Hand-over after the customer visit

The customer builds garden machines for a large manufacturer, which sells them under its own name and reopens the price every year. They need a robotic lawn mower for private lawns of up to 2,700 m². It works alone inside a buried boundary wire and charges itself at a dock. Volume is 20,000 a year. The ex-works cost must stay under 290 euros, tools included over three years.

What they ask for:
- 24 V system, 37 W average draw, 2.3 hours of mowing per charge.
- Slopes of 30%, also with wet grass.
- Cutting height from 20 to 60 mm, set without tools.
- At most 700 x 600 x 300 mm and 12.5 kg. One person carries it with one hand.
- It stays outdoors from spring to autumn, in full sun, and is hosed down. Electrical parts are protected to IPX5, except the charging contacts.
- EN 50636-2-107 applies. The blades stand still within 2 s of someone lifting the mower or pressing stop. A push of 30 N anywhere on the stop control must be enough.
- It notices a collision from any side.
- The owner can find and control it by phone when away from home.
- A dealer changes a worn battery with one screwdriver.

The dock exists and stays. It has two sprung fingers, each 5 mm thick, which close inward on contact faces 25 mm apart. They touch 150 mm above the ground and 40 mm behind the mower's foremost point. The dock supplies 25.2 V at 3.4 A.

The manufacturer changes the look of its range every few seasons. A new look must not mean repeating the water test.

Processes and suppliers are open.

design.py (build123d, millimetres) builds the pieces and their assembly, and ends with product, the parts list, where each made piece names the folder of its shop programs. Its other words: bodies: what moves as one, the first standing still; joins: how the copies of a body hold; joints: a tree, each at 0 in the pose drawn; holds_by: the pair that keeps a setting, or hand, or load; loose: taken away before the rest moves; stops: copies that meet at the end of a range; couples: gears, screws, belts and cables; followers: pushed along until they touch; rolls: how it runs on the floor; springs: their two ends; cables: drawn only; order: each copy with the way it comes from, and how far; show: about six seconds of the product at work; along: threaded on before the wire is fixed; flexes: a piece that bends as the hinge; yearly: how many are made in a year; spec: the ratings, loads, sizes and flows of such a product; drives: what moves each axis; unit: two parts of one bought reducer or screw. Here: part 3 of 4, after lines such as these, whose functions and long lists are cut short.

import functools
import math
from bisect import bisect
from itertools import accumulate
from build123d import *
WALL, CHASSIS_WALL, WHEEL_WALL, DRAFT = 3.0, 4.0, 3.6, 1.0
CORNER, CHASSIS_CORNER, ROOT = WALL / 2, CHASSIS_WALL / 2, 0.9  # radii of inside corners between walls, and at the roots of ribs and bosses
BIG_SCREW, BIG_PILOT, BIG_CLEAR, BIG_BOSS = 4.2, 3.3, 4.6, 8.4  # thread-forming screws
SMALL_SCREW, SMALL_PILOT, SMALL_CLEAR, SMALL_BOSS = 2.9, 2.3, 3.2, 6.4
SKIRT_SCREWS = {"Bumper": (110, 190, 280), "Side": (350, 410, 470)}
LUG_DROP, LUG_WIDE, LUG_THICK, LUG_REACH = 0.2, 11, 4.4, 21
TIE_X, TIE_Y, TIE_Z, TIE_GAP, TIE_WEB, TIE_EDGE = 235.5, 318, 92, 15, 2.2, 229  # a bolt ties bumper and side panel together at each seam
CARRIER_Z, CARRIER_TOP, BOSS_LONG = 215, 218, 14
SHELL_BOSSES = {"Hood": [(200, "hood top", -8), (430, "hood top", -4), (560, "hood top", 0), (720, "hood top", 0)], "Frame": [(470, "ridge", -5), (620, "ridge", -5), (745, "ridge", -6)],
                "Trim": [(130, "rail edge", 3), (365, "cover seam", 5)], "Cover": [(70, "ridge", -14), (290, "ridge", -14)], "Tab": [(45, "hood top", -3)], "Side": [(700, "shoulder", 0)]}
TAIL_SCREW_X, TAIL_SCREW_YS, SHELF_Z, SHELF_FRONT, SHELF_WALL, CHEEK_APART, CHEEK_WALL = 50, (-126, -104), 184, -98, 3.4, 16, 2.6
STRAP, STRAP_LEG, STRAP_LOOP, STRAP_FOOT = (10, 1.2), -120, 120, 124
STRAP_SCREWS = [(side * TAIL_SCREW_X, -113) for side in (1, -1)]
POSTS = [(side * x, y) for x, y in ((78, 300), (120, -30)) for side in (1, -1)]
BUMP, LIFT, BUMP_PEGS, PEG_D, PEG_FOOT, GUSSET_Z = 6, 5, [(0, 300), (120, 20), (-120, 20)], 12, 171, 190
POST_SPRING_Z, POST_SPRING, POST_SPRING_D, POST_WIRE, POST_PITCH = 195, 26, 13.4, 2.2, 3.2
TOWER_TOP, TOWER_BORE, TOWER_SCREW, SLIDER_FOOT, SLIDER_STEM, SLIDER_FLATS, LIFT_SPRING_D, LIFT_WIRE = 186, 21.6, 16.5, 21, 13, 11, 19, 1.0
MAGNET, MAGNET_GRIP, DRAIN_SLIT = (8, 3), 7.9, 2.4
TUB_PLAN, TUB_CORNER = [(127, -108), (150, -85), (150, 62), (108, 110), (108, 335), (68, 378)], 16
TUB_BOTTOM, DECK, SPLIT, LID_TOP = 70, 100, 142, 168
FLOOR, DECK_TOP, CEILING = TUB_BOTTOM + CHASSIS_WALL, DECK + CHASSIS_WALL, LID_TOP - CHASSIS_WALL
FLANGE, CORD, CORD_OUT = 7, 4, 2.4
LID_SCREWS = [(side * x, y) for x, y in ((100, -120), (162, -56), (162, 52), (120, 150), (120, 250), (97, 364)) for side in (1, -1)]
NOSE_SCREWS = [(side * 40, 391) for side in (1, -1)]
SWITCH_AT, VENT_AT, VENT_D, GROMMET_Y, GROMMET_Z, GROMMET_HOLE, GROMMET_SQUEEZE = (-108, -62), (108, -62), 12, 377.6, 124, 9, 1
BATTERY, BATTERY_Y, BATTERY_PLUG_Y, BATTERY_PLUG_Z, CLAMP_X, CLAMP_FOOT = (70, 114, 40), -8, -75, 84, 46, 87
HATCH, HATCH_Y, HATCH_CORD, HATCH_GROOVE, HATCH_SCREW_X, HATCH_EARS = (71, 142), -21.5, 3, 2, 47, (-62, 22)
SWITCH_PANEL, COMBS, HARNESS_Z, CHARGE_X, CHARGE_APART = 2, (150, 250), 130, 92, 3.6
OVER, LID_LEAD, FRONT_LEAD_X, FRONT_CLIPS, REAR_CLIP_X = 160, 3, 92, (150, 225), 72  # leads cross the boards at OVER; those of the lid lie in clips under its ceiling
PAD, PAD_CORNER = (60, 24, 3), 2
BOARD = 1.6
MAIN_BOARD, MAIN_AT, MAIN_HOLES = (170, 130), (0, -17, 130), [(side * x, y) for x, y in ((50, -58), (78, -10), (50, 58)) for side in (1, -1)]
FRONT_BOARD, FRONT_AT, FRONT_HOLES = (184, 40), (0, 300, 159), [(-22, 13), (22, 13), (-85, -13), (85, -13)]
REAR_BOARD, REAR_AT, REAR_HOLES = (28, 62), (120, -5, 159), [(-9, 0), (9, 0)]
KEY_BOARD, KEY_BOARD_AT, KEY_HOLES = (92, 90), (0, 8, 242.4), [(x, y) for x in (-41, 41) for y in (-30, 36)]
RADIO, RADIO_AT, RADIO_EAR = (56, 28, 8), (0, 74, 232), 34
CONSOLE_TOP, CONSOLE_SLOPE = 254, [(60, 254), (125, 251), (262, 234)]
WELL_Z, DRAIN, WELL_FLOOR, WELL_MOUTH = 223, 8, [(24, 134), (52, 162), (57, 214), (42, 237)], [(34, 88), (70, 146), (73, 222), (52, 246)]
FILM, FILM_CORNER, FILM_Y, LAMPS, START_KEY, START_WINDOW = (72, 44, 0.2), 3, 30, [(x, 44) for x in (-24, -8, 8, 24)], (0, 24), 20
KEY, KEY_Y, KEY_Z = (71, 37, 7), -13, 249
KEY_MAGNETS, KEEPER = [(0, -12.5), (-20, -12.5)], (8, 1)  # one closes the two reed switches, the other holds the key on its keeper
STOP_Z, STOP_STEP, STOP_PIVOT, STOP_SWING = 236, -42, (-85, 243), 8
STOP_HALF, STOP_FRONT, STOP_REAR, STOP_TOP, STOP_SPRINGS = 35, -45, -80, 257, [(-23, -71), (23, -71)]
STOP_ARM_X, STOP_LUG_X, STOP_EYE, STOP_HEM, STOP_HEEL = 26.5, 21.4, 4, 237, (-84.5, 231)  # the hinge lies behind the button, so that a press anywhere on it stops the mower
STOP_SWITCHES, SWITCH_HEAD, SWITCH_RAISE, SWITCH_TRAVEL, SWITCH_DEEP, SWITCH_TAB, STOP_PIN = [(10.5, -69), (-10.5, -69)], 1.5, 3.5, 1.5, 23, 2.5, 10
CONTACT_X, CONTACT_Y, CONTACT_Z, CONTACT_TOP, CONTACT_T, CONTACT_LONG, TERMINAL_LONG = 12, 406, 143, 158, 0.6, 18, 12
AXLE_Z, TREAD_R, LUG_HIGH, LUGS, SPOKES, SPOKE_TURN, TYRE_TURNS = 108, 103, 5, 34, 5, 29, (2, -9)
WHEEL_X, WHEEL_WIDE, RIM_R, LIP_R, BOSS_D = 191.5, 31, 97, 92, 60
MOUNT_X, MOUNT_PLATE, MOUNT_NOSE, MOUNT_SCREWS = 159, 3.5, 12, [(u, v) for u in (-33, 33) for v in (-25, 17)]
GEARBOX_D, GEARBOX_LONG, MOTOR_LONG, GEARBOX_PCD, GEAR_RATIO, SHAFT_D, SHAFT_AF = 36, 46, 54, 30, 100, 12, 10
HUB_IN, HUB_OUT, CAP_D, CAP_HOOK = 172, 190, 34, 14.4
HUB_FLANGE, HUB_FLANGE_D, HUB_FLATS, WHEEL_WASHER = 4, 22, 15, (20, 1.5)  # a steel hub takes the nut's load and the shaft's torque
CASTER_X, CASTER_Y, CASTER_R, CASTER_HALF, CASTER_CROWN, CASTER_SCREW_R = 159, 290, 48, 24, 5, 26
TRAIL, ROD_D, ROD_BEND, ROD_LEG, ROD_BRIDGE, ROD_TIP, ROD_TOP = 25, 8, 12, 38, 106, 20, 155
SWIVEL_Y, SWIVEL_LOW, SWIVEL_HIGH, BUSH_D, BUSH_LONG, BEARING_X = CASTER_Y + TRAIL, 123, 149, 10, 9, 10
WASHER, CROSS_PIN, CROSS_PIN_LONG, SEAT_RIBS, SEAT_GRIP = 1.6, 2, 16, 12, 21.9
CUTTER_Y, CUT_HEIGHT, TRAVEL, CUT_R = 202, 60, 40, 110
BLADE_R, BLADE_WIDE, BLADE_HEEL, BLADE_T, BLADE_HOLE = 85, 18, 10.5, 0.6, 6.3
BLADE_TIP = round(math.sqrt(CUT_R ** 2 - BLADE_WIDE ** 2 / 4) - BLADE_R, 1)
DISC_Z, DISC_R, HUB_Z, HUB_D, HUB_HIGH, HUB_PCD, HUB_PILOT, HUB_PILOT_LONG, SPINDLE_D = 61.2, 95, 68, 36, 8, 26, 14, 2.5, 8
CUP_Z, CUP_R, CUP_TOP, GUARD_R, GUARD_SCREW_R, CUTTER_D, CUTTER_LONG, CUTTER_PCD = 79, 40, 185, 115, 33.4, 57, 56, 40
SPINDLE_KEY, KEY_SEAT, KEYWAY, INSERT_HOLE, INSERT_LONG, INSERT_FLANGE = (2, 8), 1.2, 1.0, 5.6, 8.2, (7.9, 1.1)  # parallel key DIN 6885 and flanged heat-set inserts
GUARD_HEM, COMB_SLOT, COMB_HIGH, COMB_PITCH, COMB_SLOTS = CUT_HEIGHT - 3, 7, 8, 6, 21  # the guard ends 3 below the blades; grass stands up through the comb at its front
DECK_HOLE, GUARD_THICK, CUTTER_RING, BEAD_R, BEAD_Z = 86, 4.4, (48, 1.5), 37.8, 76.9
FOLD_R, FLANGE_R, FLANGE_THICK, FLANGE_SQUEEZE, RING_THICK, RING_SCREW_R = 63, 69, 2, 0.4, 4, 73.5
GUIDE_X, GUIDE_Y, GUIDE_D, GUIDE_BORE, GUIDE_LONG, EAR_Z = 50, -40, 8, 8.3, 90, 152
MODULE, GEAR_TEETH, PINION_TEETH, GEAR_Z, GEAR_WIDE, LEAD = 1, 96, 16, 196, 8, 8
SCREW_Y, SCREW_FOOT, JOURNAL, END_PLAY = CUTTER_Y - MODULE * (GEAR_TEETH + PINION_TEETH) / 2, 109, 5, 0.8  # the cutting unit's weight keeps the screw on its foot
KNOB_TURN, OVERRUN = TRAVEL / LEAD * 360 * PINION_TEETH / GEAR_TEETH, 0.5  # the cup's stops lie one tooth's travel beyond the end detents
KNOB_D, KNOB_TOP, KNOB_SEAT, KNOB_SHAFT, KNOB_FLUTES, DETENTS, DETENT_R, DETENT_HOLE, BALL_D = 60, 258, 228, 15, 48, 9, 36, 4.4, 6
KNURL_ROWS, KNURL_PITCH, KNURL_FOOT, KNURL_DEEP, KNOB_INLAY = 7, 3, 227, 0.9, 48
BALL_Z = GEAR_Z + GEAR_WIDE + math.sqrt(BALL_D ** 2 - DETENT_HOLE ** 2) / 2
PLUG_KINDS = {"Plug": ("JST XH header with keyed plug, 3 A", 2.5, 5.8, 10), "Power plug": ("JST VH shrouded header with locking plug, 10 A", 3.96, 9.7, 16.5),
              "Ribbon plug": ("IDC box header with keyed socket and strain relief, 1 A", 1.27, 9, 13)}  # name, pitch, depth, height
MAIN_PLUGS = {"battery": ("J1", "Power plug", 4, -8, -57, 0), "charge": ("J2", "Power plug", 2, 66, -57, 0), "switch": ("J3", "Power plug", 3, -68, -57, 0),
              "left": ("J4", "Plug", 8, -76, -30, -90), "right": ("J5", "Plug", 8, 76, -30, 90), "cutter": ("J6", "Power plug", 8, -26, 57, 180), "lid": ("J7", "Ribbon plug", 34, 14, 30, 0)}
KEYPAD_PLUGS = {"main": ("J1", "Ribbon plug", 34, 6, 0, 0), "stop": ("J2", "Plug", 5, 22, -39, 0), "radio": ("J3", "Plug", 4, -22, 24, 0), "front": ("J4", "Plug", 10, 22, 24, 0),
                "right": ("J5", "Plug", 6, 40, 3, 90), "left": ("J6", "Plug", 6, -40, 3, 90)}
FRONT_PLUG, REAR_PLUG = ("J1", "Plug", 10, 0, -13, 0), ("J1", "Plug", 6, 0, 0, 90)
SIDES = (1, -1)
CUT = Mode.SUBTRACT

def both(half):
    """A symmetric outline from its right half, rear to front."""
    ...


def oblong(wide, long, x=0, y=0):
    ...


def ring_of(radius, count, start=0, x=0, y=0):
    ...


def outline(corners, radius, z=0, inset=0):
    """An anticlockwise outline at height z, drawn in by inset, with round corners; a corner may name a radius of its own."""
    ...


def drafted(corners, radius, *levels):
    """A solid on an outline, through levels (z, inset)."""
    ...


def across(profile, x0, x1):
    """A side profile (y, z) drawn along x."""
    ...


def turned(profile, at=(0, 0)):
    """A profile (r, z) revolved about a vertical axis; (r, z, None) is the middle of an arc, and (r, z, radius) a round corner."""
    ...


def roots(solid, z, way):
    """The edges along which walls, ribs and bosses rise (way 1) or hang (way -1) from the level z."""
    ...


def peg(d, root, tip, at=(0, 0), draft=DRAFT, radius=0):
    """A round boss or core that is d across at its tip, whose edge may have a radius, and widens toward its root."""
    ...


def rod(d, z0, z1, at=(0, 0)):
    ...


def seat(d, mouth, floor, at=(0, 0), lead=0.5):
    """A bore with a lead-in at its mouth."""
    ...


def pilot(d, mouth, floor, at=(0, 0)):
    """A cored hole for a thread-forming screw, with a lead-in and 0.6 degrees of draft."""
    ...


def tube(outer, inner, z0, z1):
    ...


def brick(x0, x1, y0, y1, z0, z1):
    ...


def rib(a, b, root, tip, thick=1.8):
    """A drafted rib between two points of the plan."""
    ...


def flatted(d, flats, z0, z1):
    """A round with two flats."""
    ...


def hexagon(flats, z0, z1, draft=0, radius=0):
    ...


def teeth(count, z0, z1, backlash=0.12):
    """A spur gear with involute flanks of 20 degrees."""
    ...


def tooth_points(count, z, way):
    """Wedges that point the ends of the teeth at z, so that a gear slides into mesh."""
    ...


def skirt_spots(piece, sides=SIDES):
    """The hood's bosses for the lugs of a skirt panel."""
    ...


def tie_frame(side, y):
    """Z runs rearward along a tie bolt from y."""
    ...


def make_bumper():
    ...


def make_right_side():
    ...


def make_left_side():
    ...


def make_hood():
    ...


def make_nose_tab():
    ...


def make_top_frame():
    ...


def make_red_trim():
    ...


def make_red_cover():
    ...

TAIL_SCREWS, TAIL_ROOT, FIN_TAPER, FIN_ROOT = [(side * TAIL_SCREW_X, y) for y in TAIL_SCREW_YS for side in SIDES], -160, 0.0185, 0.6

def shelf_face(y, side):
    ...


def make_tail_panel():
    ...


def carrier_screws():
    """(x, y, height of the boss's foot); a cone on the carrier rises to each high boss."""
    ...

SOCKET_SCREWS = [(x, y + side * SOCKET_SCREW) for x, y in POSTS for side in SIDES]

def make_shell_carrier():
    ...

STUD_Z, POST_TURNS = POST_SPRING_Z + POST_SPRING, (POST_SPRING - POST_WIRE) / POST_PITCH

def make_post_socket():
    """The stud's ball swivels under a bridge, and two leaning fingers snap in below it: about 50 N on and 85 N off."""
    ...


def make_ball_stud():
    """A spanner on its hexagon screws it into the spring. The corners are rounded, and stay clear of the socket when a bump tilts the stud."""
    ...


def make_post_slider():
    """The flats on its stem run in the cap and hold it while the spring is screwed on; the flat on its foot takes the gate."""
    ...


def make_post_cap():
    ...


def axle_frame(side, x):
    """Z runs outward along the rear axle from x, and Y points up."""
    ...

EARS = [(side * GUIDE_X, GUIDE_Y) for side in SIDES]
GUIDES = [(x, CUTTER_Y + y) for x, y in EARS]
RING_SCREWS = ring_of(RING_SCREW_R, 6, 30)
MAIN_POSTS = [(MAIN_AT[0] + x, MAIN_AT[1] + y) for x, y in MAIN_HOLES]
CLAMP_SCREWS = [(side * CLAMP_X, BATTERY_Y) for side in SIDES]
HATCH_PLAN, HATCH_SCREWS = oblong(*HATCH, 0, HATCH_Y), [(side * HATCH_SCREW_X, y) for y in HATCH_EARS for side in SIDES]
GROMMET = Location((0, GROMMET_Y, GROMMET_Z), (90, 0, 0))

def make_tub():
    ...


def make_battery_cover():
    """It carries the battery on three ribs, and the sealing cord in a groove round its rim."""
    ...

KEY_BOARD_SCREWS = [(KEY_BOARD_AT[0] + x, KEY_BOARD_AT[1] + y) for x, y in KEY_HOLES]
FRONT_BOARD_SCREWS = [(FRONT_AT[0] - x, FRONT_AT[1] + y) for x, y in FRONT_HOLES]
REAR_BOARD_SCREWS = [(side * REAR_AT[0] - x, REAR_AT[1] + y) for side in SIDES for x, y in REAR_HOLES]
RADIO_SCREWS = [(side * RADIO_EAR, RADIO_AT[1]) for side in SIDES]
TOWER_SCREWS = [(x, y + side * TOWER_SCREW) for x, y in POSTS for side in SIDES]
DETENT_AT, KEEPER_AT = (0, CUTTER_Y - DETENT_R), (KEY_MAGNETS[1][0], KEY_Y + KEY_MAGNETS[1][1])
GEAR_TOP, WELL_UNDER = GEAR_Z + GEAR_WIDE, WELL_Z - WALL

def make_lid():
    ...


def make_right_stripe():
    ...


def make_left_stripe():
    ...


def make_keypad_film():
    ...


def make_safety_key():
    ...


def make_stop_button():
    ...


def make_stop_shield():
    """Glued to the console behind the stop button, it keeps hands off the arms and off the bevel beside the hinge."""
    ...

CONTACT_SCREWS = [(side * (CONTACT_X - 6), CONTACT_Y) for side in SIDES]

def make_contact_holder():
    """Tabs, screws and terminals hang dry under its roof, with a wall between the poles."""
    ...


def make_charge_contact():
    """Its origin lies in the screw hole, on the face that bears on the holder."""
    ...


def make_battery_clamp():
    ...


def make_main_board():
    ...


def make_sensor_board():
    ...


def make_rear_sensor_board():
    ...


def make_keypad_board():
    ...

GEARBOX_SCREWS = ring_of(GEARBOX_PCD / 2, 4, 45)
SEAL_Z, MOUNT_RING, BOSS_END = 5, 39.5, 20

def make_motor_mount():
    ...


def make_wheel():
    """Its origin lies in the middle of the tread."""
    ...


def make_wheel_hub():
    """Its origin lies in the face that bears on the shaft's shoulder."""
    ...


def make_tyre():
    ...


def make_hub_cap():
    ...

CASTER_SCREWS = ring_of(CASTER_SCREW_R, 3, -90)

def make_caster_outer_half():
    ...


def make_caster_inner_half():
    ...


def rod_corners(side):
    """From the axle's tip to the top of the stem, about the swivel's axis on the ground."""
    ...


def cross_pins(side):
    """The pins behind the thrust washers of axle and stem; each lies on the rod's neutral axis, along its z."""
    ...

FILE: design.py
def caster_rod(side):
    corners = rod_corners(side)
    with BuildPart() as bent:
        with BuildLine() as path:
            FilletPolyline(*corners, radius=ROD_BEND)
        with BuildSketch(Plane(corners[0], z_dir=corners[1] - corners[0])):
            Circle(ROD_D / 2)
        sweep(path=path.wire())
        chamfer(bent.faces().filter_by(GeomType.PLANE).edges(), 0.5)
        add([frame * rod(CROSS_PIN, -ROD_D / 2 - 0.5, ROD_D / 2 + 0.5) for frame in cross_pins(side)], mode=CUT)
    return bent.part


def make_right_caster_rod():
    return caster_rod(1)


def make_left_caster_rod():
    return caster_rod(-1)


# ---------------------------------------------------------------- cutting unit (about the spindle, at its heights)
GUARD_SCREWS, CUTTER_SCREWS, HUB_SCREWS, BLADE_PIVOTS = ring_of(GUARD_SCREW_R, 3, 90), ring_of(CUTTER_PCD / 2, 4, 45), ring_of(HUB_PCD / 2, 3, 60), ring_of(BLADE_R, 3)
NUT_Y = SCREW_Y - CUTTER_Y
NUT_SCREWS = [(side * 8, NUT_Y) for side in SIDES]
NOTCH_TURN, NOTCH_Z, SPINDLE_END = 180, 150, HUB_Z - HUB_PILOT_LONG + 0.5


@functools.cache
def plain_cup():
    floor, flange, lean, (ring, cord) = CUP_Z + WALL, CUP_TOP - WALL, 1.1, CUTTER_RING
    with BuildPart() as cup:
        add(turned([(0, CUP_Z), (CUP_R - 1, CUP_Z), (CUP_R, CUP_Z + 1), (CUP_R + lean, flange + 1), (0, flange + 1)]))
        add([peg(14, flange + 1, EAR_Z, at, 0.55) for at in EARS])
        add([rib((0.61 * x, 0.61 * y), (0.92 * x, 0.92 * y), flange + 1, EAR_Z + 1, 2.2) for x, y in EARS])
        fillet(cup.edges(Select.NEW).filter_by(lambda line: line.length > 20), CHASSIS_CORNER)
        add(drafted(both([(12, NUT_Y - 12), (GUIDE_X + 7, GUIDE_Y - 9), (GUIDE_X + 11, GUIDE_Y + 4), (46, 9), (35, 33), (14, 46)]), 6, (flange, 0), (CUP_TOP, 0)))
        add([peg(SMALL_BOSS, flange + 1, flange - 7, at) for at in NUT_SCREWS])
        fillet(roots(cup.part, flange, -1), CORNER)
        for side, (x, y) in zip(SIDES, EARS):
            add(rib((side * 9, -CUP_R + 2), (side * 9, NUT_Y + 2), flange + 1, flange - 6))
            add([seat(GUIDE_BORE, EAR_Z, EAR_Z + 0.6, (x, y)), peg(GUIDE_BORE - 1.3, CUP_TOP + 1, EAR_Z, (x, y), 0.55)], mode=CUT)
        add(turned([(0, floor), (CUP_R - WALL, floor, CORNER), (CUP_R - WALL + lean, CUP_TOP + 1), (0, CUP_TOP + 1)]), mode=CUT)
        add([peg(BIG_BOSS, floor - 1, floor + 10, at) for at in GUARD_SCREWS])
        add([pilot(BIG_PILOT, CUP_Z, floor + 8, at) for at in GUARD_SCREWS] + [rod(4.4, CUP_Z - 1, floor + 1, at) for at in CUTTER_SCREWS] + [seat(25.1, floor, CUP_Z - 1)], mode=CUT)
        add([seat(10.4, CUP_TOP, flange - 9, (0, NUT_Y), 0.3)] + [pilot(SMALL_PILOT, CUP_TOP, flange - 5, at) for at in NUT_SCREWS], mode=CUT)
        add(Rot(0, 0, NOTCH_TURN) * across([(-5, NOTCH_Z), (5, NOTCH_Z), (8, CUP_TOP + 1), (-8, CUP_TOP + 1)], 30, 60), mode=CUT)  # the motor's lead leaves here
        add(tube(ring + 2 * cord + 0.6, ring - 0.4, floor - 0.77 * cord, floor + 1), mode=CUT)  # the O-ring seals round the motor's spigot and screws
    return cup.part


def make_motor_cup():
    with BuildPart() as cup:
        add(plain_cup())
        add([rod(GUIDE_BORE, EAR_Z - 1, CUP_TOP + 1, at) for at in EARS], mode=CUT)
    return cup.part


def make_blade_guard():
    top = CUP_Z - 1
    with BuildPart() as guard:
        add(turned([(26, CUP_Z), (BEAD_R - 1, CUP_Z), (BEAD_R - 0.95, BEAD_Z), (BEAD_R + 0.95, BEAD_Z), (BEAD_R + 1, top), (GUARD_R - 12, top - 2), (GUARD_R - 1, top - 7), (GUARD_R, GUARD_HEM), (GUARD_R - 2.4, GUARD_HEM), (GUARD_R - 3.2, top - 8.6, 2 * CORNER), (GUARD_R - 12.6, top - 4.5), (42, top - 2.6), (40.5, CUP_Z - GUARD_THICK), (26, CUP_Z - GUARD_THICK)]))
        add([rod(BIG_CLEAR, CUP_Z - GUARD_THICK - 1, CUP_Z + 1, at) for at in GUARD_SCREWS], mode=CUT)
        slot = drafted(oblong(COMB_SLOT, 10, 0, GUARD_R), 0, (GUARD_HEM - 1, -0.5), (GUARD_HEM + COMB_HIGH, 0.5))
        slot = slot.fillet(CORNER, slot.edges().filter_by(Axis.Y).group_by(Axis.Z)[-1])
        add([Rot(0, 0, COMB_PITCH * (k - COMB_SLOTS // 2)) * slot for k in range(COMB_SLOTS)], mode=CUT)
    return guard.part


BELLOWS_WALL, FOLD_IN, FOLD_PITCH, FOLDS = 1.3, 48.5, 7.2, 2


def bellows_line():
    """The outside of the bellows (r, z), from the bead that the guard clamps under the cup to the flange that the ring clamps under the deck."""
    folds = [(r, CUP_Z + z + k * FOLD_PITCH) for k in range(FOLDS) for r, z in ((FOLD_R, 2), (FOLD_R, 5.6), (FOLD_IN, 6.8), (FOLD_IN, 8))]
    return [(BEAD_R - 0.8, BEAD_Z - 0.4), (BEAD_R + 0.8, BEAD_Z - 0.4), (BEAD_R + 0.8, CUP_Z - 1.1), (44, CUP_Z - 1.1), (45.5, CUP_Z + 0.6), *folds, (FOLD_R, CUP_Z + 2 + FOLDS * FOLD_PITCH), (FOLD_R, DECK - FLANGE_THICK), (FLANGE_R, DECK - FLANGE_THICK), (FLANGE_R, DECK)]


def bellows_inside():
    """From the flange's top, with the bead that lies in the deck's groove, back down."""
    t = BELLOWS_WALL
    folds = [(r - t, CUP_Z + z + k * FOLD_PITCH) for k in range(FOLDS) for r, z in ((FOLD_R, 1.9 + t), (FOLD_R, 5.7 - t), (FOLD_IN, 6.9 - t), (FOLD_IN, 7.9 + t))]
    bead = [(FLANGE_R - 1, DECK), (FLANGE_R - 1.2, DECK + 1), (FLANGE_R - 2.8, DECK + 1), (FLANGE_R - 3, DECK)]
    return [*bead, (FOLD_R - t, DECK), (FOLD_R - t, CUP_Z + 1.9 + t + FOLDS * FOLD_PITCH), *folds[::-1], (44.9, CUP_Z + 0.6 + t), (43.4, CUP_Z + 0.1), (BEAD_R - 0.8, CUP_Z + 0.1)]


def make_bellows():
    with BuildPart() as bellows:
        add(turned(bellows_line() + bellows_inside()))
    return bellows.part


def make_bellows_ring():
    """It lands on the deck when it has squeezed the flange by a fifth."""
    low, step, rim = DECK - RING_THICK, DECK - FLANGE_THICK + FLANGE_SQUEEZE, RING_SCREW_R + 6
    with BuildPart() as ring:
        add(turned([(FOLD_R + 1.1, low), (rim - 2.3, low), (rim - 2.2, low - 4), (rim - 0.2, low - 4), (rim, DECK), (FLANGE_R + 0.9, DECK), (FLANGE_R + 0.8, step), (FOLD_R + 1, step)]))
        add([rod(SMALL_CLEAR, low - 1, DECK + 1, at) for at in RING_SCREWS], mode=CUT)
    return ring.part


def make_disc_hub():
    """Its origin lies in the face on which the disc sits. A key drives it, and an end screw clamps it to the shaft's shoulder."""
    with BuildPart() as hub:
        add([rod(HUB_D, 0, HUB_HIGH), rod(HUB_PILOT, -HUB_PILOT_LONG, 0)])
        chamfer(hub.edges().group_by(Axis.Z)[0] + hub.edges().group_by(Axis.Z)[-1], 0.5)
        add([seat(SPINDLE_D, HUB_HIGH, -4, lead=0.3), *(rod(4, -1, HUB_HIGH + 1, at) for at in HUB_SCREWS), brick(0, SPINDLE_D / 2 + KEYWAY, -SPINDLE_KEY[0] / 2, SPINDLE_KEY[0] / 2, -4, HUB_HIGH + 1)], mode=CUT)
    return hub.part


def make_blade_disc():
    with BuildPart() as disc:
        add(turned([(HUB_PILOT / 2 + 0.1, HUB_Z), (42, HUB_Z), (70, DISC_Z + WALL), (DISC_R - 2.5, DISC_Z + WALL), (DISC_R - 2.3, DISC_Z + 6), (DISC_R - 0.2, DISC_Z + 6), (DISC_R, DISC_Z), (69.6, DISC_Z), (41.6, HUB_Z - WALL), (HUB_PILOT / 2 + 0.1, HUB_Z - WALL)]))
        add([peg(12, DISC_Z + 1, DISC_Z + INSERT_LONG, at) for at in BLADE_PIVOTS])
        add([rod(INSERT_HOLE, DISC_Z - 1, DISC_Z + INSERT_LONG + 1, at) for at in BLADE_PIVOTS] + [rod(4.4, HUB_Z - 4, HUB_Z + 1, at) for at in HUB_SCREWS], mode=CUT)
    return disc.part


BLADE_BEVEL = 20
BLADE_PLAN = [(-BLADE_HEEL, -4), (-2, -BLADE_WIDE / 2), (BLADE_TIP, -BLADE_WIDE / 2), (BLADE_TIP, BLADE_WIDE / 2), (-2, BLADE_WIDE / 2), (-BLADE_HEEL, 4)]


def make_blade():
    run = BLADE_T / math.tan(math.radians(BLADE_BEVEL))
    with BuildPart() as blade:
        with BuildSketch():
            Polygon(*BLADE_PLAN, align=None)
            Circle(BLADE_HOLE / 2, mode=CUT)
        extrude(amount=BLADE_T)
        add([across([(side * BLADE_WIDE / 2, 0), (side * (BLADE_WIDE / 2 - 2 * run), 2 * BLADE_T), (side * BLADE_WIDE / 2, 2 * BLADE_T)], -12, 30) for side in SIDES], mode=CUT)
    return blade.part


KNOB_FLATS, KNOB_FOOT, HEX_TOP = 12.8, 225, 237
RING_LEAD, RING_LEAD_ANGLE = 2.4, 15  # the cone that leads the gear's shaft into its greased O-ring, to ISO 3601-2
RING_PILOT = KNOB_SHAFT - 2 * RING_LEAD * math.tan(math.radians(RING_LEAD_ANGLE))


def make_height_gear():
    """The corners of its hexagon are taken back, so that they pass through the O-ring without touching it."""
    turn, shaft, pilot_r = KNOB_TURN / (DETENTS - 1), KNOB_SHAFT / 2, RING_PILOT / 2
    with BuildPart() as gear:
        add(teeth(GEAR_TEETH, GEAR_Z, GEAR_TOP))
        add(tooth_points(GEAR_TEETH, GEAR_Z, 1), mode=CUT)
        add(peg(MODULE * GEAR_TEETH - 8.5, GEAR_Z - 1, GEAR_TOP - WALL), mode=CUT)
        add(turned([(0, GEAR_TOP - 1), (shaft + 0.24, GEAR_TOP - 1), (shaft, KNOB_SEAT - 0.2, 2), (pilot_r, KNOB_SEAT - 0.2 + RING_LEAD, 0.3), (0, KNOB_SEAT - 0.2 + RING_LEAD)]))
        add(hexagon(KNOB_FLATS, KNOB_SEAT - 1, HEX_TOP, 0.55) & turned([(0, KNOB_SEAT), (pilot_r - 0.1, KNOB_SEAT), (pilot_r - 0.2, HEX_TOP, 0.4), (0, HEX_TOP)]))
        add([peg(9, GEAR_Z, KNOB_FOOT - WALL, draft=0.55), rod(BIG_CLEAR, KNOB_FOOT - 4, KNOB_FOOT + 1), peg(BIG_BOSS - 0.3, HEX_TOP + 1, KNOB_FOOT, draft=0.55)], mode=CUT)
        add([Rot(0, 0, k * turn) * rod(DETENT_HOLE, GEAR_Z, GEAR_TOP + 1, (0, -DETENT_R)) for k in range(DETENTS)], mode=CUT)
    return gear.part


def make_height_pinion():
    with BuildPart() as pinion:
        add(Rot(0, 0, 180 / PINION_TEETH) * (teeth(PINION_TEETH, GEAR_Z, GEAR_TOP) - tooth_points(PINION_TEETH, GEAR_TOP, -1)))
        add(flatted(6.6, 5.1, GEAR_Z - 1, GEAR_TOP + 1), mode=CUT)
    return pinion.part


@functools.cache
def plain_knob():
    r, hem, inlay = KNOB_D / 2, WELL_Z + 1, KNOB_INLAY / 2
    with BuildPart() as knob:
        add(turned([(0, KNOB_TOP), (6, KNOB_TOP), (inlay - 0.5, KNOB_TOP - 0.7), (inlay, KNOB_TOP - 1.2), (inlay + 0.5, KNOB_TOP - 0.8), (r - 2, KNOB_TOP - 2.4, None), (r - 0.9, KNOB_TOP - 6), (r - 0.8, KNOB_TOP - 9), (r, KNOB_TOP - 10), (r + 0.3, hem),
                    (r - 2.8, hem), (r - 3.4, KNOB_TOP - 6), (r - 6, KNOB_TOP - 3.4), (6, KNOB_TOP - 2.8), (0, KNOB_TOP - 2.8)]))
        add(peg(21, KNOB_TOP - 2, KNOB_SEAT, draft=0.55) - hexagon(KNOB_FLATS + 0.15, KNOB_SEAT - 1, KNOB_TOP, 0.55, CORNER) - peg(KNOB_SHAFT + 0.3, KNOB_SEAT - 1, KNOB_SEAT + RING_LEAD + 0.3))
        fillet(knob.edges(Select.NEW).sort_by(SortBy.LENGTH)[-1], ROOT)
        add(peg(BIG_BOSS - 0.6, KNOB_TOP - 2, KNOB_FOOT, draft=0.55))
        add([pilot(BIG_PILOT, KNOB_FOOT, KNOB_TOP - 3.5), drafted(oblong(5, 15, 0, -16), 1.5, (KNOB_TOP - 1.3, 0.3), (KNOB_TOP + 1, 0))], mode=CUT)
    return knob.part


def make_height_knob():
    """Rings and flutes cross in a knurl."""
    r, root = KNOB_D / 2 + 0.5, KNOB_D / 2 + 0.15 - KNURL_DEEP
    ring = lambda z: turned([(root + 0.1, z), (r, z - 1.2), (r, z + 1.2)])
    with BuildPart() as knob:
        add(plain_knob())
        add([ring(KNURL_FOOT + k * KNURL_PITCH) for k in range(KNURL_ROWS)], mode=CUT)
        add([Rot(0, 0, 360 * k / KNOB_FLUTES) * drafted([(root, 0), (r, -1.55), (r, 1.55)], 0, (KNURL_FOOT - 1.5, 0), (KNOB_TOP - 9.2, 0)) for k in range(KNOB_FLUTES)], mode=CUT)
    return knob.part


# ---------------------------------------------------------------- springs and bought parts
def part(*solids, less=()):
    with BuildPart() as piece:
        add(list(solids))
        if less:
            add(list(less), mode=CUT)
    return piece.part


LIFT_SPRING, STOP_SPRING, DETENT_SPRING_D, DETENT_WIRE = TOWER_TOP - LID_TOP - WALL, STOP_TOP - 2.4 - STOP_Z, 5.5, 0.6
DETENT_SPRING_Z = round(BALL_Z + math.sqrt(BALL_D ** 2 - (DETENT_SPRING_D - 2 * DETENT_WIRE) ** 2) / 2, 2)
SPRINGS = {"post": (POST_SPRING_D, POST_WIRE, POST_SPRING), "lift": (LIFT_SPRING_D, LIFT_WIRE, LIFT_SPRING), "stop": (6, 0.55, STOP_SPRING), "detent": (DETENT_SPRING_D, DETENT_WIRE, WELL_UNDER - DETENT_SPRING_Z)}


def coil(name):
    outer, wire, length = SPRINGS[name]
    return part(tube(outer, outer - 2 * wire, 0, length))


def make_post_spring():
    return coil("post")


def make_lift_spring():
    return coil("lift")


def make_stop_spring():
    return coil("stop")


def make_detent_spring():
    return coil("detent")


def make_battery_pad():
    with BuildPart() as pad:
        with BuildSketch():
            RectangleRounded(*PAD[:2], PAD_CORNER)
        extrude(amount=PAD[2])
    return pad.part


def pin(d, length, lead=0.4):
    return part(turned([(0, 0), (d / 2 - lead, 0), (d / 2, lead), (d / 2, length - lead), (d / 2 - lead, length), (0, length)]))


def tapping_screw(d, length):
    head = [(0.4, -length), (d / 2, 0.8 * d - length), (d / 2, 0), (0.95 * d, 0), (0.95 * d, 0.48 * d), (0.62 * d, 0.83 * d), (0, 0.83 * d), (0, -length)]
    return part(turned(head), less=[Rot(0, 0, turn) * brick(-d / 2, d / 2, -d / 9, d / 9, 0.35 * d, d) for turn in (0, 90)])


def socket_screw(d, length, head, high, crown=None):
    return part(turned([(0, -length), (d / 2, -length), (d / 2, 0), (head / 2, 0), (head / 2, high * (0.2 if crown else 0.9)), ((crown or head - 0.5) / 2, high), (0, high)]), less=[hexagon(2.5, 0.4 * high, high + 1)])


def o_ring(bore, cord):
    return part(Solid.make_torus((bore + cord) / 2, cord / 2))


def grommet(bore, groove_d, outer, wall, lip, holes=((0, 0),)):
    """Its flange lies under z = 0; the tapered bead above the groove is pushed through the wall."""
    r = groove_d / 2
    return part(turned([(0, -lip), (outer / 2 - 0.5, -lip), (outer / 2, 0), (r, 0), (r, wall), (r + 0.8, wall), (r - 0.3, wall + lip), (0, wall + lip)]), less=[rod(bore, -lip, wall + lip, at) for at in holes])


def push_button():
    """Body, plunger and nut of a 12 mm panel push button; the panel's front lies on z = 0."""
    body = part(turned([(0, -18), (5, -18), (5, -12), (6, -12), (6, 0), (7, 0), (7, 0.7), (6.2, SWITCH_HEAD), (0, SWITCH_HEAD)]), *(brick(x - 0.25, x + 0.25, -1.1, 1.1, -SWITCH_DEEP, -18) for x in (-SWITCH_TAB, SWITCH_TAB)), less=[rod(9.2, -1.1 - SWITCH_TRAVEL, 2)])
    return body, part(rod(9, -1, SWITCH_RAISE)), part(hexagon(14, -WALL - 3, -WALL), less=[rod(12.08, -10, 0)])


def rocker_switch():
    return part(brick(-10.5, 10.5, -7.5, 7.5, 0, 2), brick(-9.55, 9.55, -6.4, 6.4, -12.5, 0), *(brick(x - 0.4, x + 0.4, -2.4, 2.4, -20, -12.5) for x in (0, 7)), brick(-8, 8, -5, 5, 2, 5),
                across([(-7, -SWITCH_PANEL), (7, -SWITCH_PANEL), (6.3, -8), (-6.3, -8)], -3, 3))


def vent():
    r = VENT_D / 2
    return part(turned([(0, -4), (8.5, -4), (8.5, 0), (r - 0.05, 0), (r - 0.05, CHASSIS_WALL), (r + 0.35, CHASSIS_WALL), (r - 0.5, 8), (4.7, 8), (4.7, -2), (0, -2)]), less=[brick(-0.8, 0.8, -8, 8, 1, 9), brick(-8, 8, -0.8, 0.8, 1, 9)])


def battery():
    return part(drafted(oblong(*BATTERY[:2]), 6, (0, 0), (BATTERY[2], 0)), Location((0, BATTERY_PLUG_Y - BATTERY_Y + PLUG_KINDS["Power plug"][3], BATTERY_PLUG_Z - FLOOR), (90, 0, 0)) * plug("Power plug", 4))


def plug(kind, ways):
    _, pitch, deep, high = PLUG_KINDS[kind]
    half, shroud = (ways - 1) * pitch / 2 + deep / 2 - 0.4, 0.7 * high
    return part(brick(-half, half, -deep / 2, deep / 2, 0, shroud), brick(0.9 - half, half - 0.9, 0.9 - deep / 2, deep / 2 - 0.9, shroud, high), brick(-1, 1, deep / 2 - 0.9, deep / 2, shroud, high - 1))


def sealing_cord(d, path):
    return part(Solid.sweep(Face(Wire.make_circle(d / 2, Plane(path @ 0, z_dir=path % 0))), path))


def shell_strap():
    """From under the tail's shelf to under the tub's boss. Its loop keeps it slack while the shell floats and lifts."""
    (wide, t), leg, foot, top = STRAP, STRAP_LEG, STRAP_FOOT, shelf_face(TAIL_SCREW_YS[0], -1)
    rear, front = TAIL_SCREW_YS[0] - 4.5, STRAP_SCREWS[0][1] + 4.2
    profile = [(rear, top), (leg, top), (leg, STRAP_LOOP + t), (leg + t, STRAP_LOOP + t), (leg + t, foot), (front, foot), (front, foot - t), (leg + 2 * t, foot - t), (leg + 2 * t, STRAP_LOOP), (leg - t, STRAP_LOOP), (leg - t, top - t), (rear, top - t)]
    return part(across(profile, -wide / 2, wide / 2), less=[rod(BIG_CLEAR, z - 2, z + 1, (0, y)) for y, z in ((TAIL_SCREW_YS[0], top), (STRAP_SCREWS[0][1], foot))])


def gearmotor():
    """Gearbox case, output, stator and rotor; the gearbox's face lies on z = 0."""
    back, end, hex_from, hex_to = -GEARBOX_LONG, -GEARBOX_LONG - MOTOR_LONG, HUB_IN - MOUNT_X, HUB_OUT - MOUNT_X - 0.3
    case = part(rod(GEARBOX_D, back, 0), rod(22, 0, 2), less=[rod(28, back + 3, -14), rod(SHAFT_D + 0.1, -15, 3), rod(8, back - 1, back + 4), *(rod(3, -7, 0, at) for at in GEARBOX_SCREWS)])
    output = part(rod(27, -26, -14.1), rod(SHAFT_D, -15, hex_from), hexagon(SHAFT_AF, hex_from, hex_to), rod(8, hex_to, hex_to + 12.5))
    stator = part(rod(GEARBOX_D - 0.4, end, back), less=[rod(17, end + 6, back - 6), rod(4.1, end + 2, back + 1)])
    return case, output, stator, part(rod(16, end + 6.1, back - 6.1), rod(4, end + 2.1, back + 5), rod(7, back + 4, -26.5))


def cutter_motor():
    foot = CUP_Z + WALL
    top = foot + CUTTER_LONG
    stator = part(rod(CUTTER_D, foot, top), rod(25, foot - 2, foot), less=[rod(27, foot + 8, top - 8), rod(10.1, foot - 3, top - 2), *(rod(4, foot, foot + 7, at) for at in CUTTER_SCREWS)])
    return stator, part(rod(26, foot + 8.1, top - 8.1), rod(10, HUB_Z + HUB_HIGH, top - 2.1), rod(SPINDLE_D - 0.02, SPINDLE_END, foot), less=[spindle_key(), rod(4, SPINDLE_END, SPINDLE_END + 12)])


def spindle_key():
    wide, long = SPINDLE_KEY
    return part(Location(Plane((SPINDLE_D / 2 - KEY_SEAT, 0, SPINDLE_END + 1 + long / 2), x_dir=(0, 0, 1), z_dir=(1, 0, 0))) * extrude(SlotOverall(long, wide), wide))


def lead_screw():
    screw = part(rod(JOURNAL, DECK_TOP + 0.5, SCREW_FOOT), rod(8, SCREW_FOOT, GEAR_Z), flatted(6.5, 5.02, GEAR_Z, GEAR_TOP), up(0, 0, GEAR_TOP - 1) * pin(JOURNAL, 10, 0.8))
    return screw, part(rod(22, CUP_TOP, CUP_TOP + 3.5), rod(10.2, CUP_TOP - 11.5, CUP_TOP), less=[rod(8.1, CUP_TOP - 12, CUP_TOP + 4), *(rod(3.5, CUP_TOP, CUP_TOP + 4, at) for at in ring_of(8, 4))])


def up(x, y, z):
    return Location((x, y, z))


def down(x, y, z):
    return Location((x, y, z), (0, 180, 0))


def plug_place(board, spec, under=False):
    return board * (down(*spec[3:5], 0) if under else up(*spec[3:5], BOARD)) * Rot(0, 0, spec[5])

def wheel_frame(side, x, turn=-SPOKE_TURN):
    return axle_frame(side, x) * Rot(0, 0, side * turn)


def caster_frame(side, way):
    """Z runs from the middle of a front wheel toward its outer (way 1) or inner face."""
    return Location(Plane((side * CASTER_X, CASTER_Y, CASTER_R), x_dir=(0, side * way, 0), z_dir=(side * way, 0, 0)))


CUTTER, MAIN, FRONT, KEYS = up(0, CUTTER_Y, 0), up(*MAIN_AT), down(*FRONT_AT), up(*KEY_BOARD_AT)
REARS = [down(side * REAR_AT[0], *REAR_AT[1:]) for side in SIDES]
SOCKETS = [*(("Main board-1", spec, plug_place(MAIN, spec)) for spec in MAIN_PLUGS.values()), *(("Keypad board-1", spec, plug_place(KEYS, spec, True)) for spec in KEYPAD_PLUGS.values()),
           ("Sensor board-1", FRONT_PLUG, plug_place(FRONT, FRONT_PLUG)), *((f"Rear sensor board-{n}", REAR_PLUG, plug_place(board, REAR_PLUG)) for n, board in enumerate(REARS, 1))]
HALVES = [caster_frame(side, way) for side in SIDES for way in SIDES]
MOUNTS = [axle_frame(side, MOUNT_X) for side in SIDES]
BLADES = [CUTTER * Rot(0, 0, 120 * k) * up(BLADE_R, 0, CUT_HEIGHT) for k in range(3)]


def plugs(kind, ways):
    shape = plug(kind, ways)
    return [place * shape for _, spec, place in SOCKETS if spec[1:3] == (kind, ways)]


if __name__ == "__main__":
    screw_13, screw_16, screw_19, screw_8, screw_9 = (tapping_screw(d, length) for d, length in ((BIG_SCREW, 13), (BIG_SCREW, 16), (BIG_SCREW, 19), (SMALL_SCREW, 8), (SMALL_SCREW, 9.5)))
    stud, slider, post_cap, post_spring, lift_spring, stop_spring = make_ball_stud(), make_post_slider(), make_post_cap(), make_post_spring(), make_lift_spring(), make_stop_spring()
    mount, wheel, tyre, wheel_cap, outer_half, inner_half, blade, contact = make_motor_mount(), make_wheel(), make_tyre(), make_hub_cap(), make_caster_outer_half(), make_caster_inner_half(), make_blade(), make_charge_contact()
    (gearbox, output, stator, rotor), (cutter_stator, cutter_rotor), (height_screw, height_nut) = gearmotor(), cutter_motor(), lead_screw()
    socket, big_magnet, small_magnet, guide = make_post_socket(), pin(*MAGNET, 0.2), pin(6, 3, 0.2), pin(GUIDE_D, GUIDE_LONG)
    wheel_hub, rear_board, wheel_washer = make_wheel_hub(), make_rear_sensor_board(), part(tube(WHEEL_WASHER[0], 8.4, 0, WHEEL_WASHER[1]))
    bush, retainer = part(tube(BUSH_D, 8.06, -BUSH_LONG, 0), tube(15, 8.06, 0, 1)), part(turned([(3.955, 0.85), (5.5, 0), (7.5, 0), (7.5, 0.4), (5.6, 0.4), (3.955, 1.3)]))
    inner_ring, outer_ring, shaft_seal, mount_ring = part(tube(12.5, 8, 0, 7)), part(tube(22, 19, 0, 7), tube(20, 12.5, 0.4, 6.6)), part(tube(22, SHAFT_D, 0, 7), less=[tube(20, 14, -1, 4)]), o_ring(MOUNT_RING, 2)
    washer, nut = part(tube(16, 8.4, 0, WASHER)), part(hexagon(13, 0, 6.8), turned([(0, 6.8), (6.1, 6.8), (6.1, 8.3), (5.2, 9.2), (0, 9.2)]), less=[rod(8, -1, 10)])
    insert = part(tube(INSERT_HOLE + 0.08, 4, 0, INSERT_LONG), tube(INSERT_FLANGE[0], 4, INSERT_LONG, INSERT_LONG + INSERT_FLANGE[1]))  # drawn without its knurl of 6.3, which is melted into the boss
    gearbox_screw, motor_screw, disc_screw = socket_screw(3, 16, 5.5, 3), socket_screw(4, 8, 7.6, 2.2, 3.4), socket_screw(4, 10, 7.6, 2.2, 3.4)
    blade_screw = part(socket_screw(4, 6.2, 10, 2.4, 6), rod(6, CUT_HEIGHT - DISC_Z, 0))
    terminal = part(rod(6, 0, 0.8), brick(-1.6, 1.6, -6, 0, 0, 0.8), brick(-2, 2, -TERMINAL_LONG, -5, 0, 4), less=[rod(SMALL_CLEAR, -1, 1)])
    (switch_body, plunger, switch_nut), stop_pin, cross_pin = push_button(), pin(3, STOP_PIN, 0.3), part(tube(CROSS_PIN, CROSS_PIN - 0.8, -CROSS_PIN_LONG / 2, CROSS_PIN_LONG / 2))
    tie_bolt, tie_spacer, tie_nut = socket_screw(4, 25, 7.6, 2.2, 3.4), part(tube(8, 4.3, 0, TIE_GAP)), part(hexagon(7, 0, 3.2), rod(6.5, 3.2, 5), less=[rod(4, -1, 6)])
    sealing_washer, strap = part(tube(7, 3.2, 0, 0.5)), shell_strap()
    skirt_screws = [(p.X, p.Y, z - LUG_THICK) for piece in SKIRT_SCREWS for p, _, z in skirt_spots(piece)]
    assembly = Compound(children=[
        make_tub(),  # Tub-1
        make_lid(),  # Lid-1
        sealing_cord(CORD, outline(both(TUB_PLAN), TUB_CORNER, SPLIT - CORD / 2, -CORD_OUT)),  # Lid seal-1
        *[up(*at, SPLIT + WALL) * screw_16 for at in LID_SCREWS],  # Lid screw
        *[up(*at, SPLIT + 2 * WALL) * screw_19 for at in NOSE_SCREWS],  # Nose screw
        down(*SWITCH_AT, FLOOR - SWITCH_PANEL) * rocker_switch(),  # Main switch-1
        up(*VENT_AT, TUB_BOTTOM) * vent(),  # Vent-1
        up(0, BATTERY_Y, FLOOR) * battery(),  # Battery-1
        make_battery_cover(),  # Battery cover-1
        sealing_cord(HATCH_CORD, outline(HATCH_PLAN, 4, TUB_BOTTOM - HATCH_GROOVE + HATCH_CORD / 2, -3.5)),  # Cover seal-1
        *[down(*at, TUB_BOTTOM - WALL) * screw_13 for at in HATCH_SCREWS],  # Cover screw
        up(0, BATTERY_Y, FLOOR + BATTERY[2] - 1) * make_battery_pad(),  # Battery pad-1
        up(0, BATTERY_Y, 0) * make_battery_clamp(),  # Battery clamp-1
        *[up(*at, CLAMP_FOOT + WALL) * screw_13 for at in CLAMP_SCREWS],  # Clamp screw
        MAIN * make_main_board(),  # Main board-1
        FRONT * make_sensor_board(),  # Sensor board-1
        KEYS * make_keypad_board(),  # Keypad board-1
        *[place * rear_board for place in REARS],  # Rear sensor board
        *[copy for copy in plugs("Plug", 4)],  # Plug 4-way
        *[copy for copy in plugs("Plug", 5)],  # Plug 5-way
        *[copy for copy in plugs("Plug", 6)],  # Plug 6-way
        *[copy for copy in plugs("Plug", 8)],  # Plug 8-way
        *[copy for copy in plugs("Plug", 10)],  # Plug 10-way
        *[copy for copy in plugs("Power plug", 2)],  # Power plug 2-way
        *[copy for copy in plugs("Power plug", 3)],  # Power plug 3-way
        *[copy for copy in plugs("Power plug", 4)],  # Power plug 4-way
        *[copy for copy in plugs("Power plug", 8)],  # Power plug 8-way
        *[copy for copy in plugs("Ribbon plug", 34)],  # Ribbon plug 34-way
        *[up(*at, MAIN_AT[2] + BOARD) * screw_9 for at in MAIN_POSTS],  # Main board screw
        *[down(*at, z) * screw_8 for spots, z in ((FRONT_BOARD_SCREWS + REAR_BOARD_SCREWS, FRONT_AT[2] - BOARD), (KEY_BOARD_SCREWS, KEY_BOARD_AT[2])) for at in spots],  # Board screw
        up(*RADIO_AT) * part(drafted(oblong(*RADIO[:2]), 2, (0, 0), (RADIO[2], 0)), brick(-RADIO_EAR - 4, RADIO_EAR + 4, -5, 5, RADIO[2] - 2, RADIO[2]), less=[rod(SMALL_CLEAR, 0, 9, (x, 0)) for x, _ in RADIO_SCREWS]),  # Radio module-1
        *[down(*at, RADIO_AT[2] + RADIO[2] - 2) * screw_9 for at in RADIO_SCREWS],  # Radio screw
        make_right_stripe(),  # Right stripe-1
        make_left_stripe(),  # Left stripe-1
        up(0, FILM_Y, CONSOLE_TOP - FILM[2]) * make_keypad_film(),  # Keypad film-1
        up(0, KEY_Y, KEY_Z) * make_safety_key(),  # Safety key-1
        make_stop_button(),  # Stop button-1
        make_stop_shield(),  # Stop shield-1
        *[Location((side * (STOP_ARM_X + WALL / 2), *STOP_PIVOT), (0, -90 * side, 0)) * stop_pin for side in SIDES],  # Stop pin
        *[up(*at, STOP_Z) * stop_spring for at in STOP_SPRINGS],  # Stop spring
        *[up(*at, STOP_Z) * switch_body for at in STOP_SWITCHES],  # Stop switch
        *[up(*at, STOP_Z) * plunger for at in STOP_SWITCHES],  # Stop switch plunger
        *[up(*at, STOP_Z) * switch_nut for at in STOP_SWITCHES],  # Stop switch nut
        *[up(x, KEY_Y + y, KEY_Z) * small_magnet for x, y in KEY_MAGNETS],  # Key magnet
        up(*KEEPER_AT, KEY_Z - KEEPER[1]) * pin(*KEEPER, 0.1),  # Key keeper-1
        make_contact_holder(),  # Contact holder-1
        *[down(*at, CONTACT_Z) * Rot(0, 0, 90 + 90 * side) * contact for side, at in zip(SIDES, CONTACT_SCREWS)],  # Charge contact
        *[down(*at, CONTACT_Z - CONTACT_T) * terminal for at in CONTACT_SCREWS],  # Ring terminal
        *[down(*at, CONTACT_Z - CONTACT_T - 0.8) * screw_9 for at in CONTACT_SCREWS],  # Contact screw
        GROMMET * grommet(2, GROMMET_HOLE + GROMMET_SQUEEZE, 14, CHASSIS_WALL, 2, ring_of(CHARGE_APART / 2, 2)),  # Lead grommet-1
        *[frame * mount for frame in MOUNTS],  # Motor mount
        *[frame * up(0, 0, 0.5) * mount_ring for frame in MOUNTS],  # Mount O-ring
        *[frame * up(0, 0, SEAL_Z) * shaft_seal for frame in MOUNTS],  # Shaft seal
        *[frame * up(*at, MOUNT_PLATE) * screw_13 for frame in MOUNTS for at in MOUNT_SCREWS],  # Mount screw
        *[frame * up(*at, MOUNT_NOSE) * sealing_washer for frame in MOUNTS for at in GEARBOX_SCREWS],  # Sealing washer
        *[frame * up(*at, MOUNT_NOSE + 0.5) * gearbox_screw for frame in MOUNTS for at in GEARBOX_SCREWS],  # Gearbox screw
        *[frame * gearbox for frame in MOUNTS],  # Wheel gearbox
        *[frame * stator for frame in MOUNTS],  # Wheel stator
        *[frame * rotor for frame in MOUNTS],  # Wheel rotor
        *[wheel_frame(side, MOUNT_X) * output for side in SIDES],  # Wheel shaft
        *[wheel_frame(side, HUB_IN) * wheel_hub for side in SIDES],  # Wheel hub
        *[wheel_frame(side, WHEEL_X) * wheel for side in SIDES],  # Wheel
        *[wheel_frame(side, WHEEL_X, turn) * tyre for side, turn in zip(SIDES, TYRE_TURNS)],  # Tyre
        *[wheel_frame(side, HUB_OUT) * wheel_washer for side in SIDES],  # Wheel washer
        *[wheel_frame(side, HUB_OUT + WHEEL_WASHER[1]) * nut for side in SIDES],  # Wheel nut
        *[wheel_frame(side, WHEEL_X + WHEEL_WIDE / 2 - 1) * wheel_cap for side in SIDES],  # Hub cap
        up(CASTER_X, SWIVEL_Y, 0) * make_right_caster_rod(),  # Right caster rod-1
        up(-CASTER_X, SWIVEL_Y, 0) * make_left_caster_rod(),  # Left caster rod-1
        *[frame * outer_half for frame in HALVES[::2]],  # Caster outer half
        *[frame * inner_half for frame in HALVES[1::2]],  # Caster inner half
        *[frame * up(*at, WALL) * screw_13 for frame in HALVES[::2] for at in CASTER_SCREWS],  # Caster screw
        *[frame * up(0, 0, BEARING_X) * inner_ring for frame in HALVES],  # Bearing inner ring
        *[frame * up(0, 0, BEARING_X) * outer_ring for frame in HALVES],  # Bearing outer ring
        *[frame * up(0, 0, BEARING_X + 7) * retainer for frame in HALVES[::2]],  # Axle retainer
        *[up(side * CASTER_X, SWIVEL_Y, SWIVEL_HIGH + 1.2) * retainer for side in SIDES],  # Stem retainer
        *[place * washer for side, inner in zip(SIDES, HALVES[1::2]) for place in (inner * up(0, 0, BEARING_X + 7), down(side * CASTER_X, SWIVEL_Y, SWIVEL_LOW - 1))],  # Thrust washer
        *[up(side * CASTER_X, SWIVEL_Y, 0) * frame * cross_pin for side in SIDES for frame in cross_pins(side)],  # Cross pin
        *[way(side * CASTER_X, SWIVEL_Y, z) * bush for side in SIDES for way, z in ((up, SWIVEL_HIGH), (down, SWIVEL_LOW))],  # Swivel bush
        *[up(*at, DECK_TOP) * guide for at in GUIDES],  # Guide rod
        CUTTER * make_motor_cup(),  # Motor cup-1
        CUTTER * up(0, 0, CUP_Z + WALL - 0.27 * CUTTER_RING[1]) * o_ring(*CUTTER_RING),  # Cutter O-ring-1
        CUTTER * cutter_stator,  # Cutter stator-1
        CUTTER * cutter_rotor,  # Cutter rotor-1
        *[CUTTER * down(*at, CUP_Z) * motor_screw for at in CUTTER_SCREWS],  # Cutter screw
        CUTTER * make_bellows(),  # Bellows-1
        CUTTER * make_bellows_ring(),  # Bellows ring-1
        *[CUTTER * down(*at, DECK - RING_THICK) * screw_9 for at in RING_SCREWS],  # Ring screw
        CUTTER * make_blade_guard(),  # Blade guard-1
        *[CUTTER * down(*at, CUP_Z - GUARD_THICK) * screw_13 for at in GUARD_SCREWS],  # Guard screw
        CUTTER * up(0, 0, HUB_Z) * make_disc_hub(),  # Disc hub-1
        CUTTER * spindle_key(),  # Hub key-1
        CUTTER * down(0, 0, HUB_Z - HUB_PILOT_LONG) * part(tube(12, 4.3, 0, 1)),  # Hub washer-1
        CUTTER * down(0, 0, HUB_Z - HUB_PILOT_LONG - 1) * disc_screw,  # Hub screw-1
        CUTTER * make_blade_disc(),  # Blade disc-1
        *[CUTTER * down(*at, HUB_Z - WALL) * disc_screw for at in HUB_SCREWS],  # Disc screw
        *[CUTTER * up(*at, DISC_Z) * insert for at in BLADE_PIVOTS],  # Blade insert
        *[frame * blade for frame in BLADES],  # Blade
        *[frame * down(0, 0, 0) * blade_screw for frame in BLADES],  # Blade screw
        up(0, SCREW_Y, 0) * height_screw,  # Lead screw-1
        up(0, SCREW_Y, 0) * height_nut,  # Lead nut-1
        *[CUTTER * up(*at, CUP_TOP + 3.5) * screw_9 for at in NUT_SCREWS],  # Nut screw
        up(0, SCREW_Y, 0) * make_height_pinion(),  # Height pinion-1
        CUTTER * make_height_gear(),  # Height gear-1
        CUTTER * make_height_knob(),  # Height knob-1
        CUTTER * down(0, 0, KNOB_FOOT - WALL) * screw_13,  # Knob screw-1
        CUTTER * up(0, 0, KNOB_SEAT - 1.3) * o_ring(KNOB_SHAFT, 2),  # Knob O-ring-1
        up(*DETENT_AT, BALL_Z) * part(Solid.make_sphere(BALL_D / 2)),  # Detent ball-1
        up(*DETENT_AT, DETENT_SPRING_Z) * make_detent_spring(),  # Detent spring-1
        *[up(*at, LID_TOP) * slider for at in POSTS],  # Post slider
        *[up(*at, LID_TOP + WALL) * lift_spring for at in POSTS],  # Lift spring
        *[up(*at, TOWER_TOP) * post_cap for at in POSTS],  # Post cap
        *[up(*at, TOWER_TOP + WALL) * screw_9 for at in TOWER_SCREWS],  # Cap screw
        *[up(*at, POST_SPRING_Z) * post_spring for at in POSTS],  # Post spring
        *[up(*at, STUD_Z) * Rot(0, 0, 360 * POST_TURNS % 360) * stud for at in POSTS],  # Ball stud
        *[up(*at, CARRIER_TOP) * socket for at in POSTS],  # Post socket
        *[up(*at, CARRIER_TOP + WALL) * screw_9 for at in SOCKET_SCREWS],  # Socket screw
        *[up(*at, z) * big_magnet for spots, z in ((POSTS, LID_TOP), (BUMP_PEGS, PEG_FOOT)) for at in spots],  # Sensor magnet
        make_shell_carrier(),  # Shell carrier-1
        make_hood(),  # Hood-1
        make_bumper(),  # Bumper-1
        make_right_side(),  # Right side panel-1
        make_left_side(),  # Left side panel-1
        make_top_frame(),  # Top frame-1
        make_red_trim(),  # Red trim-1
        make_red_cover(),  # Red cover-1
        make_nose_tab(),  # Nose tab-1
        make_tail_panel(),  # Tail panel-1
        *[down(x, y, top - WALL) * screw_13 for x, y, top in carrier_screws()],  # Carrier screw
        *[down(*at) * screw_13 for at in skirt_screws],  # Skirt screw
        *[down(x, y, shelf_face(y, -1) - STRAP[1] * (y == TAIL_SCREW_YS[0])) * screw_13 for x, y in TAIL_SCREWS],  # Tail screw
        *[up(side * TAIL_SCREW_X, 0, 0) * strap for side in SIDES],  # Shell strap
        *[down(*at, STRAP_FOOT - STRAP[1]) * screw_13 for at in STRAP_SCREWS],  # Strap screw
        *[tie_frame(side, TIE_Y + TIE_GAP / 2) * tie_spacer for side in SIDES],  # Tie spacer
        *[tie_frame(side, TIE_Y - TIE_GAP / 2 - TIE_WEB) * tie_bolt for side in SIDES],  # Tie bolt
        *[tie_frame(side, TIE_Y + TIE_GAP / 2 + TIE_WEB) * down(0, 0, 0) * tie_nut for side in SIDES],  # Tie nut
    ])


# ---------------------------------------------------------------- the product
def copies(name, *numbers):
    """copies("Pin", 3) is Pin-1 to Pin-3, and copies("Pin", 2, 3) is Pin-2 to Pin-3."""
    return [f"{name}-{n}" for n in range(numbers[0] if len(numbers) > 1 else 1, numbers[-1] + 1)]


def put(what, way=None, travel=40):
    return {"put": [what] if isinstance(what, str) else what, **({"from": list(way), "travel": travel} if way else {})}


def cable(d, finish, *corners):
    """A lead along straight runs with round bends; a corner that ends in a body's name moves with that body."""
    points, through = [Vector(c[:3]) for c in corners], []
    for k, (point, corner) in enumerate(zip(points, corners)):
        ways = [(points[j + 1] - points[j]).normalized() for j in (k - 1, k) if 0 <= j < len(points) - 1]
        reach = 3.3 * d * math.tan(math.radians(ways[0].get_angle(ways[-1])) / 2)
        spots = [point] if len(ways) == 1 else [point - ways[0] * reach, point + ways[1] * reach]
        through += [[corner[3] if len(corner) > 3 else "chassis", [round(v, 2) for v in spot], [round(v, 3) for v in way]] for spot, way in zip(spots, ways)]
    return {"d": d, "finish": finish, "through": through}


def mouth(board, spec, under=False):
    """Where a lead leaves its plug."""
    return tuple((plug_place(board, spec, under) * up(0, 0, PLUG_KINDS[spec[1]][3])).position)


def from_plug(name, keypad=False, z=OVER):
    """A lead's start on the main or the keypad board, and its first bend."""
    start = mouth(KEYS, KEYPAD_PLUGS[name], True) if keypad else mouth(MAIN, MAIN_PLUGS[name])
    return start, (*start[:2], z)


def plugs_on(board):
    names = [f"{spec[1]} {spec[2]}-way" for _, spec, _ in SOCKETS]
    return [f"{name}-{names[:k + 1].count(name)}" for k, name in enumerate(names) if SOCKETS[k][0] == board]


def made(material, finish, *names, **more):
    return {name: {"folder": name.lower().replace(" ", "_"), "material": material, "finish": finish, **more} for name in names}


def bought(name, *pieces, **more):
    return {piece: {"bought": name, **more} for piece in pieces}


def tapped(d, pitch, spots, z0, z1, male=False):
    return [{"male": male, "d": d, "pitch": pitch, "from": [x, y, z0], "to": [x, y, z1]} for x, y in spots]


ABOVE, BELOW, HANDS = (0, 0, 1), (0, 0, -1), (("right", 1, 1), ("left", 2, -1))
BLACK, GREEN, RED, WHITE = "#2c2c2e plastic", "#46595b plastic", "#e5283e plastic", "#e8e6df plastic"
WHEEL_DRIVE = f"brushless planetary gearbox motor 36 mm, 24 V 20 W, {GEAR_RATIO}:1, 4 N m, Hall sensors"
CUTTER_DRIVE, HEIGHT_SCREW = "brushless motor 57 mm, 24 V 55 W, 2500 rpm, Hall sensors, sealed bearings", "lead screw Tr8 x 8 with machined ends and flanged nut"
STOP_SWITCH, STAINLESS = "panel push button 12 mm, momentary, raised, normally closed, 2 A, IP65", {"material": "stainless steel 304", "finish": "stainless steel"}
CARRIER_SCREWS = copies("Carrier screw", sum(2 * len(spots) for spots in SHELL_BOSSES.values()))
SKIRT_SCREW_COPIES, TIES = copies("Skirt screw", sum(2 * len(spots) for spots in SKIRT_SCREWS.values())), [c for name in ("Tie spacer", "Tie bolt", "Tie nut") for c in copies(name, 2)]
PANELS = ["Hood-1", "Bumper-1", "Right side panel-1", "Left side panel-1", "Top frame-1", "Red trim-1", "Red cover-1", "Nose tab-1", "Tail panel-1"]
BOARDS, KNOB_OVERRUN = list(dict.fromkeys(board for board, *_ in SOCKETS)), KNOB_TURN * OVERRUN / TRAVEL


def drive_steps(hand, n, side):
    out, inward, four = (side, 0, 0), (-side, 0, 0), lambda name: copies(name, 4 * n - 3, 4 * n)
    return [{"group": f"{hand} drive", "steps": [put(f"Motor mount-{n}"), put([f"Wheel {name}-{n}" for name in ("gearbox", "shaft", "stator", "rotor")], inward, 60), put(four("Sealing washer"), out), put(four("Gearbox screw"), out),
                                                 put(f"Shaft seal-{n}", out), put(f"Mount O-ring-{n}", inward, 110)]}, put(f"@{hand} drive", out, 130), put(four("Mount screw"), out)]
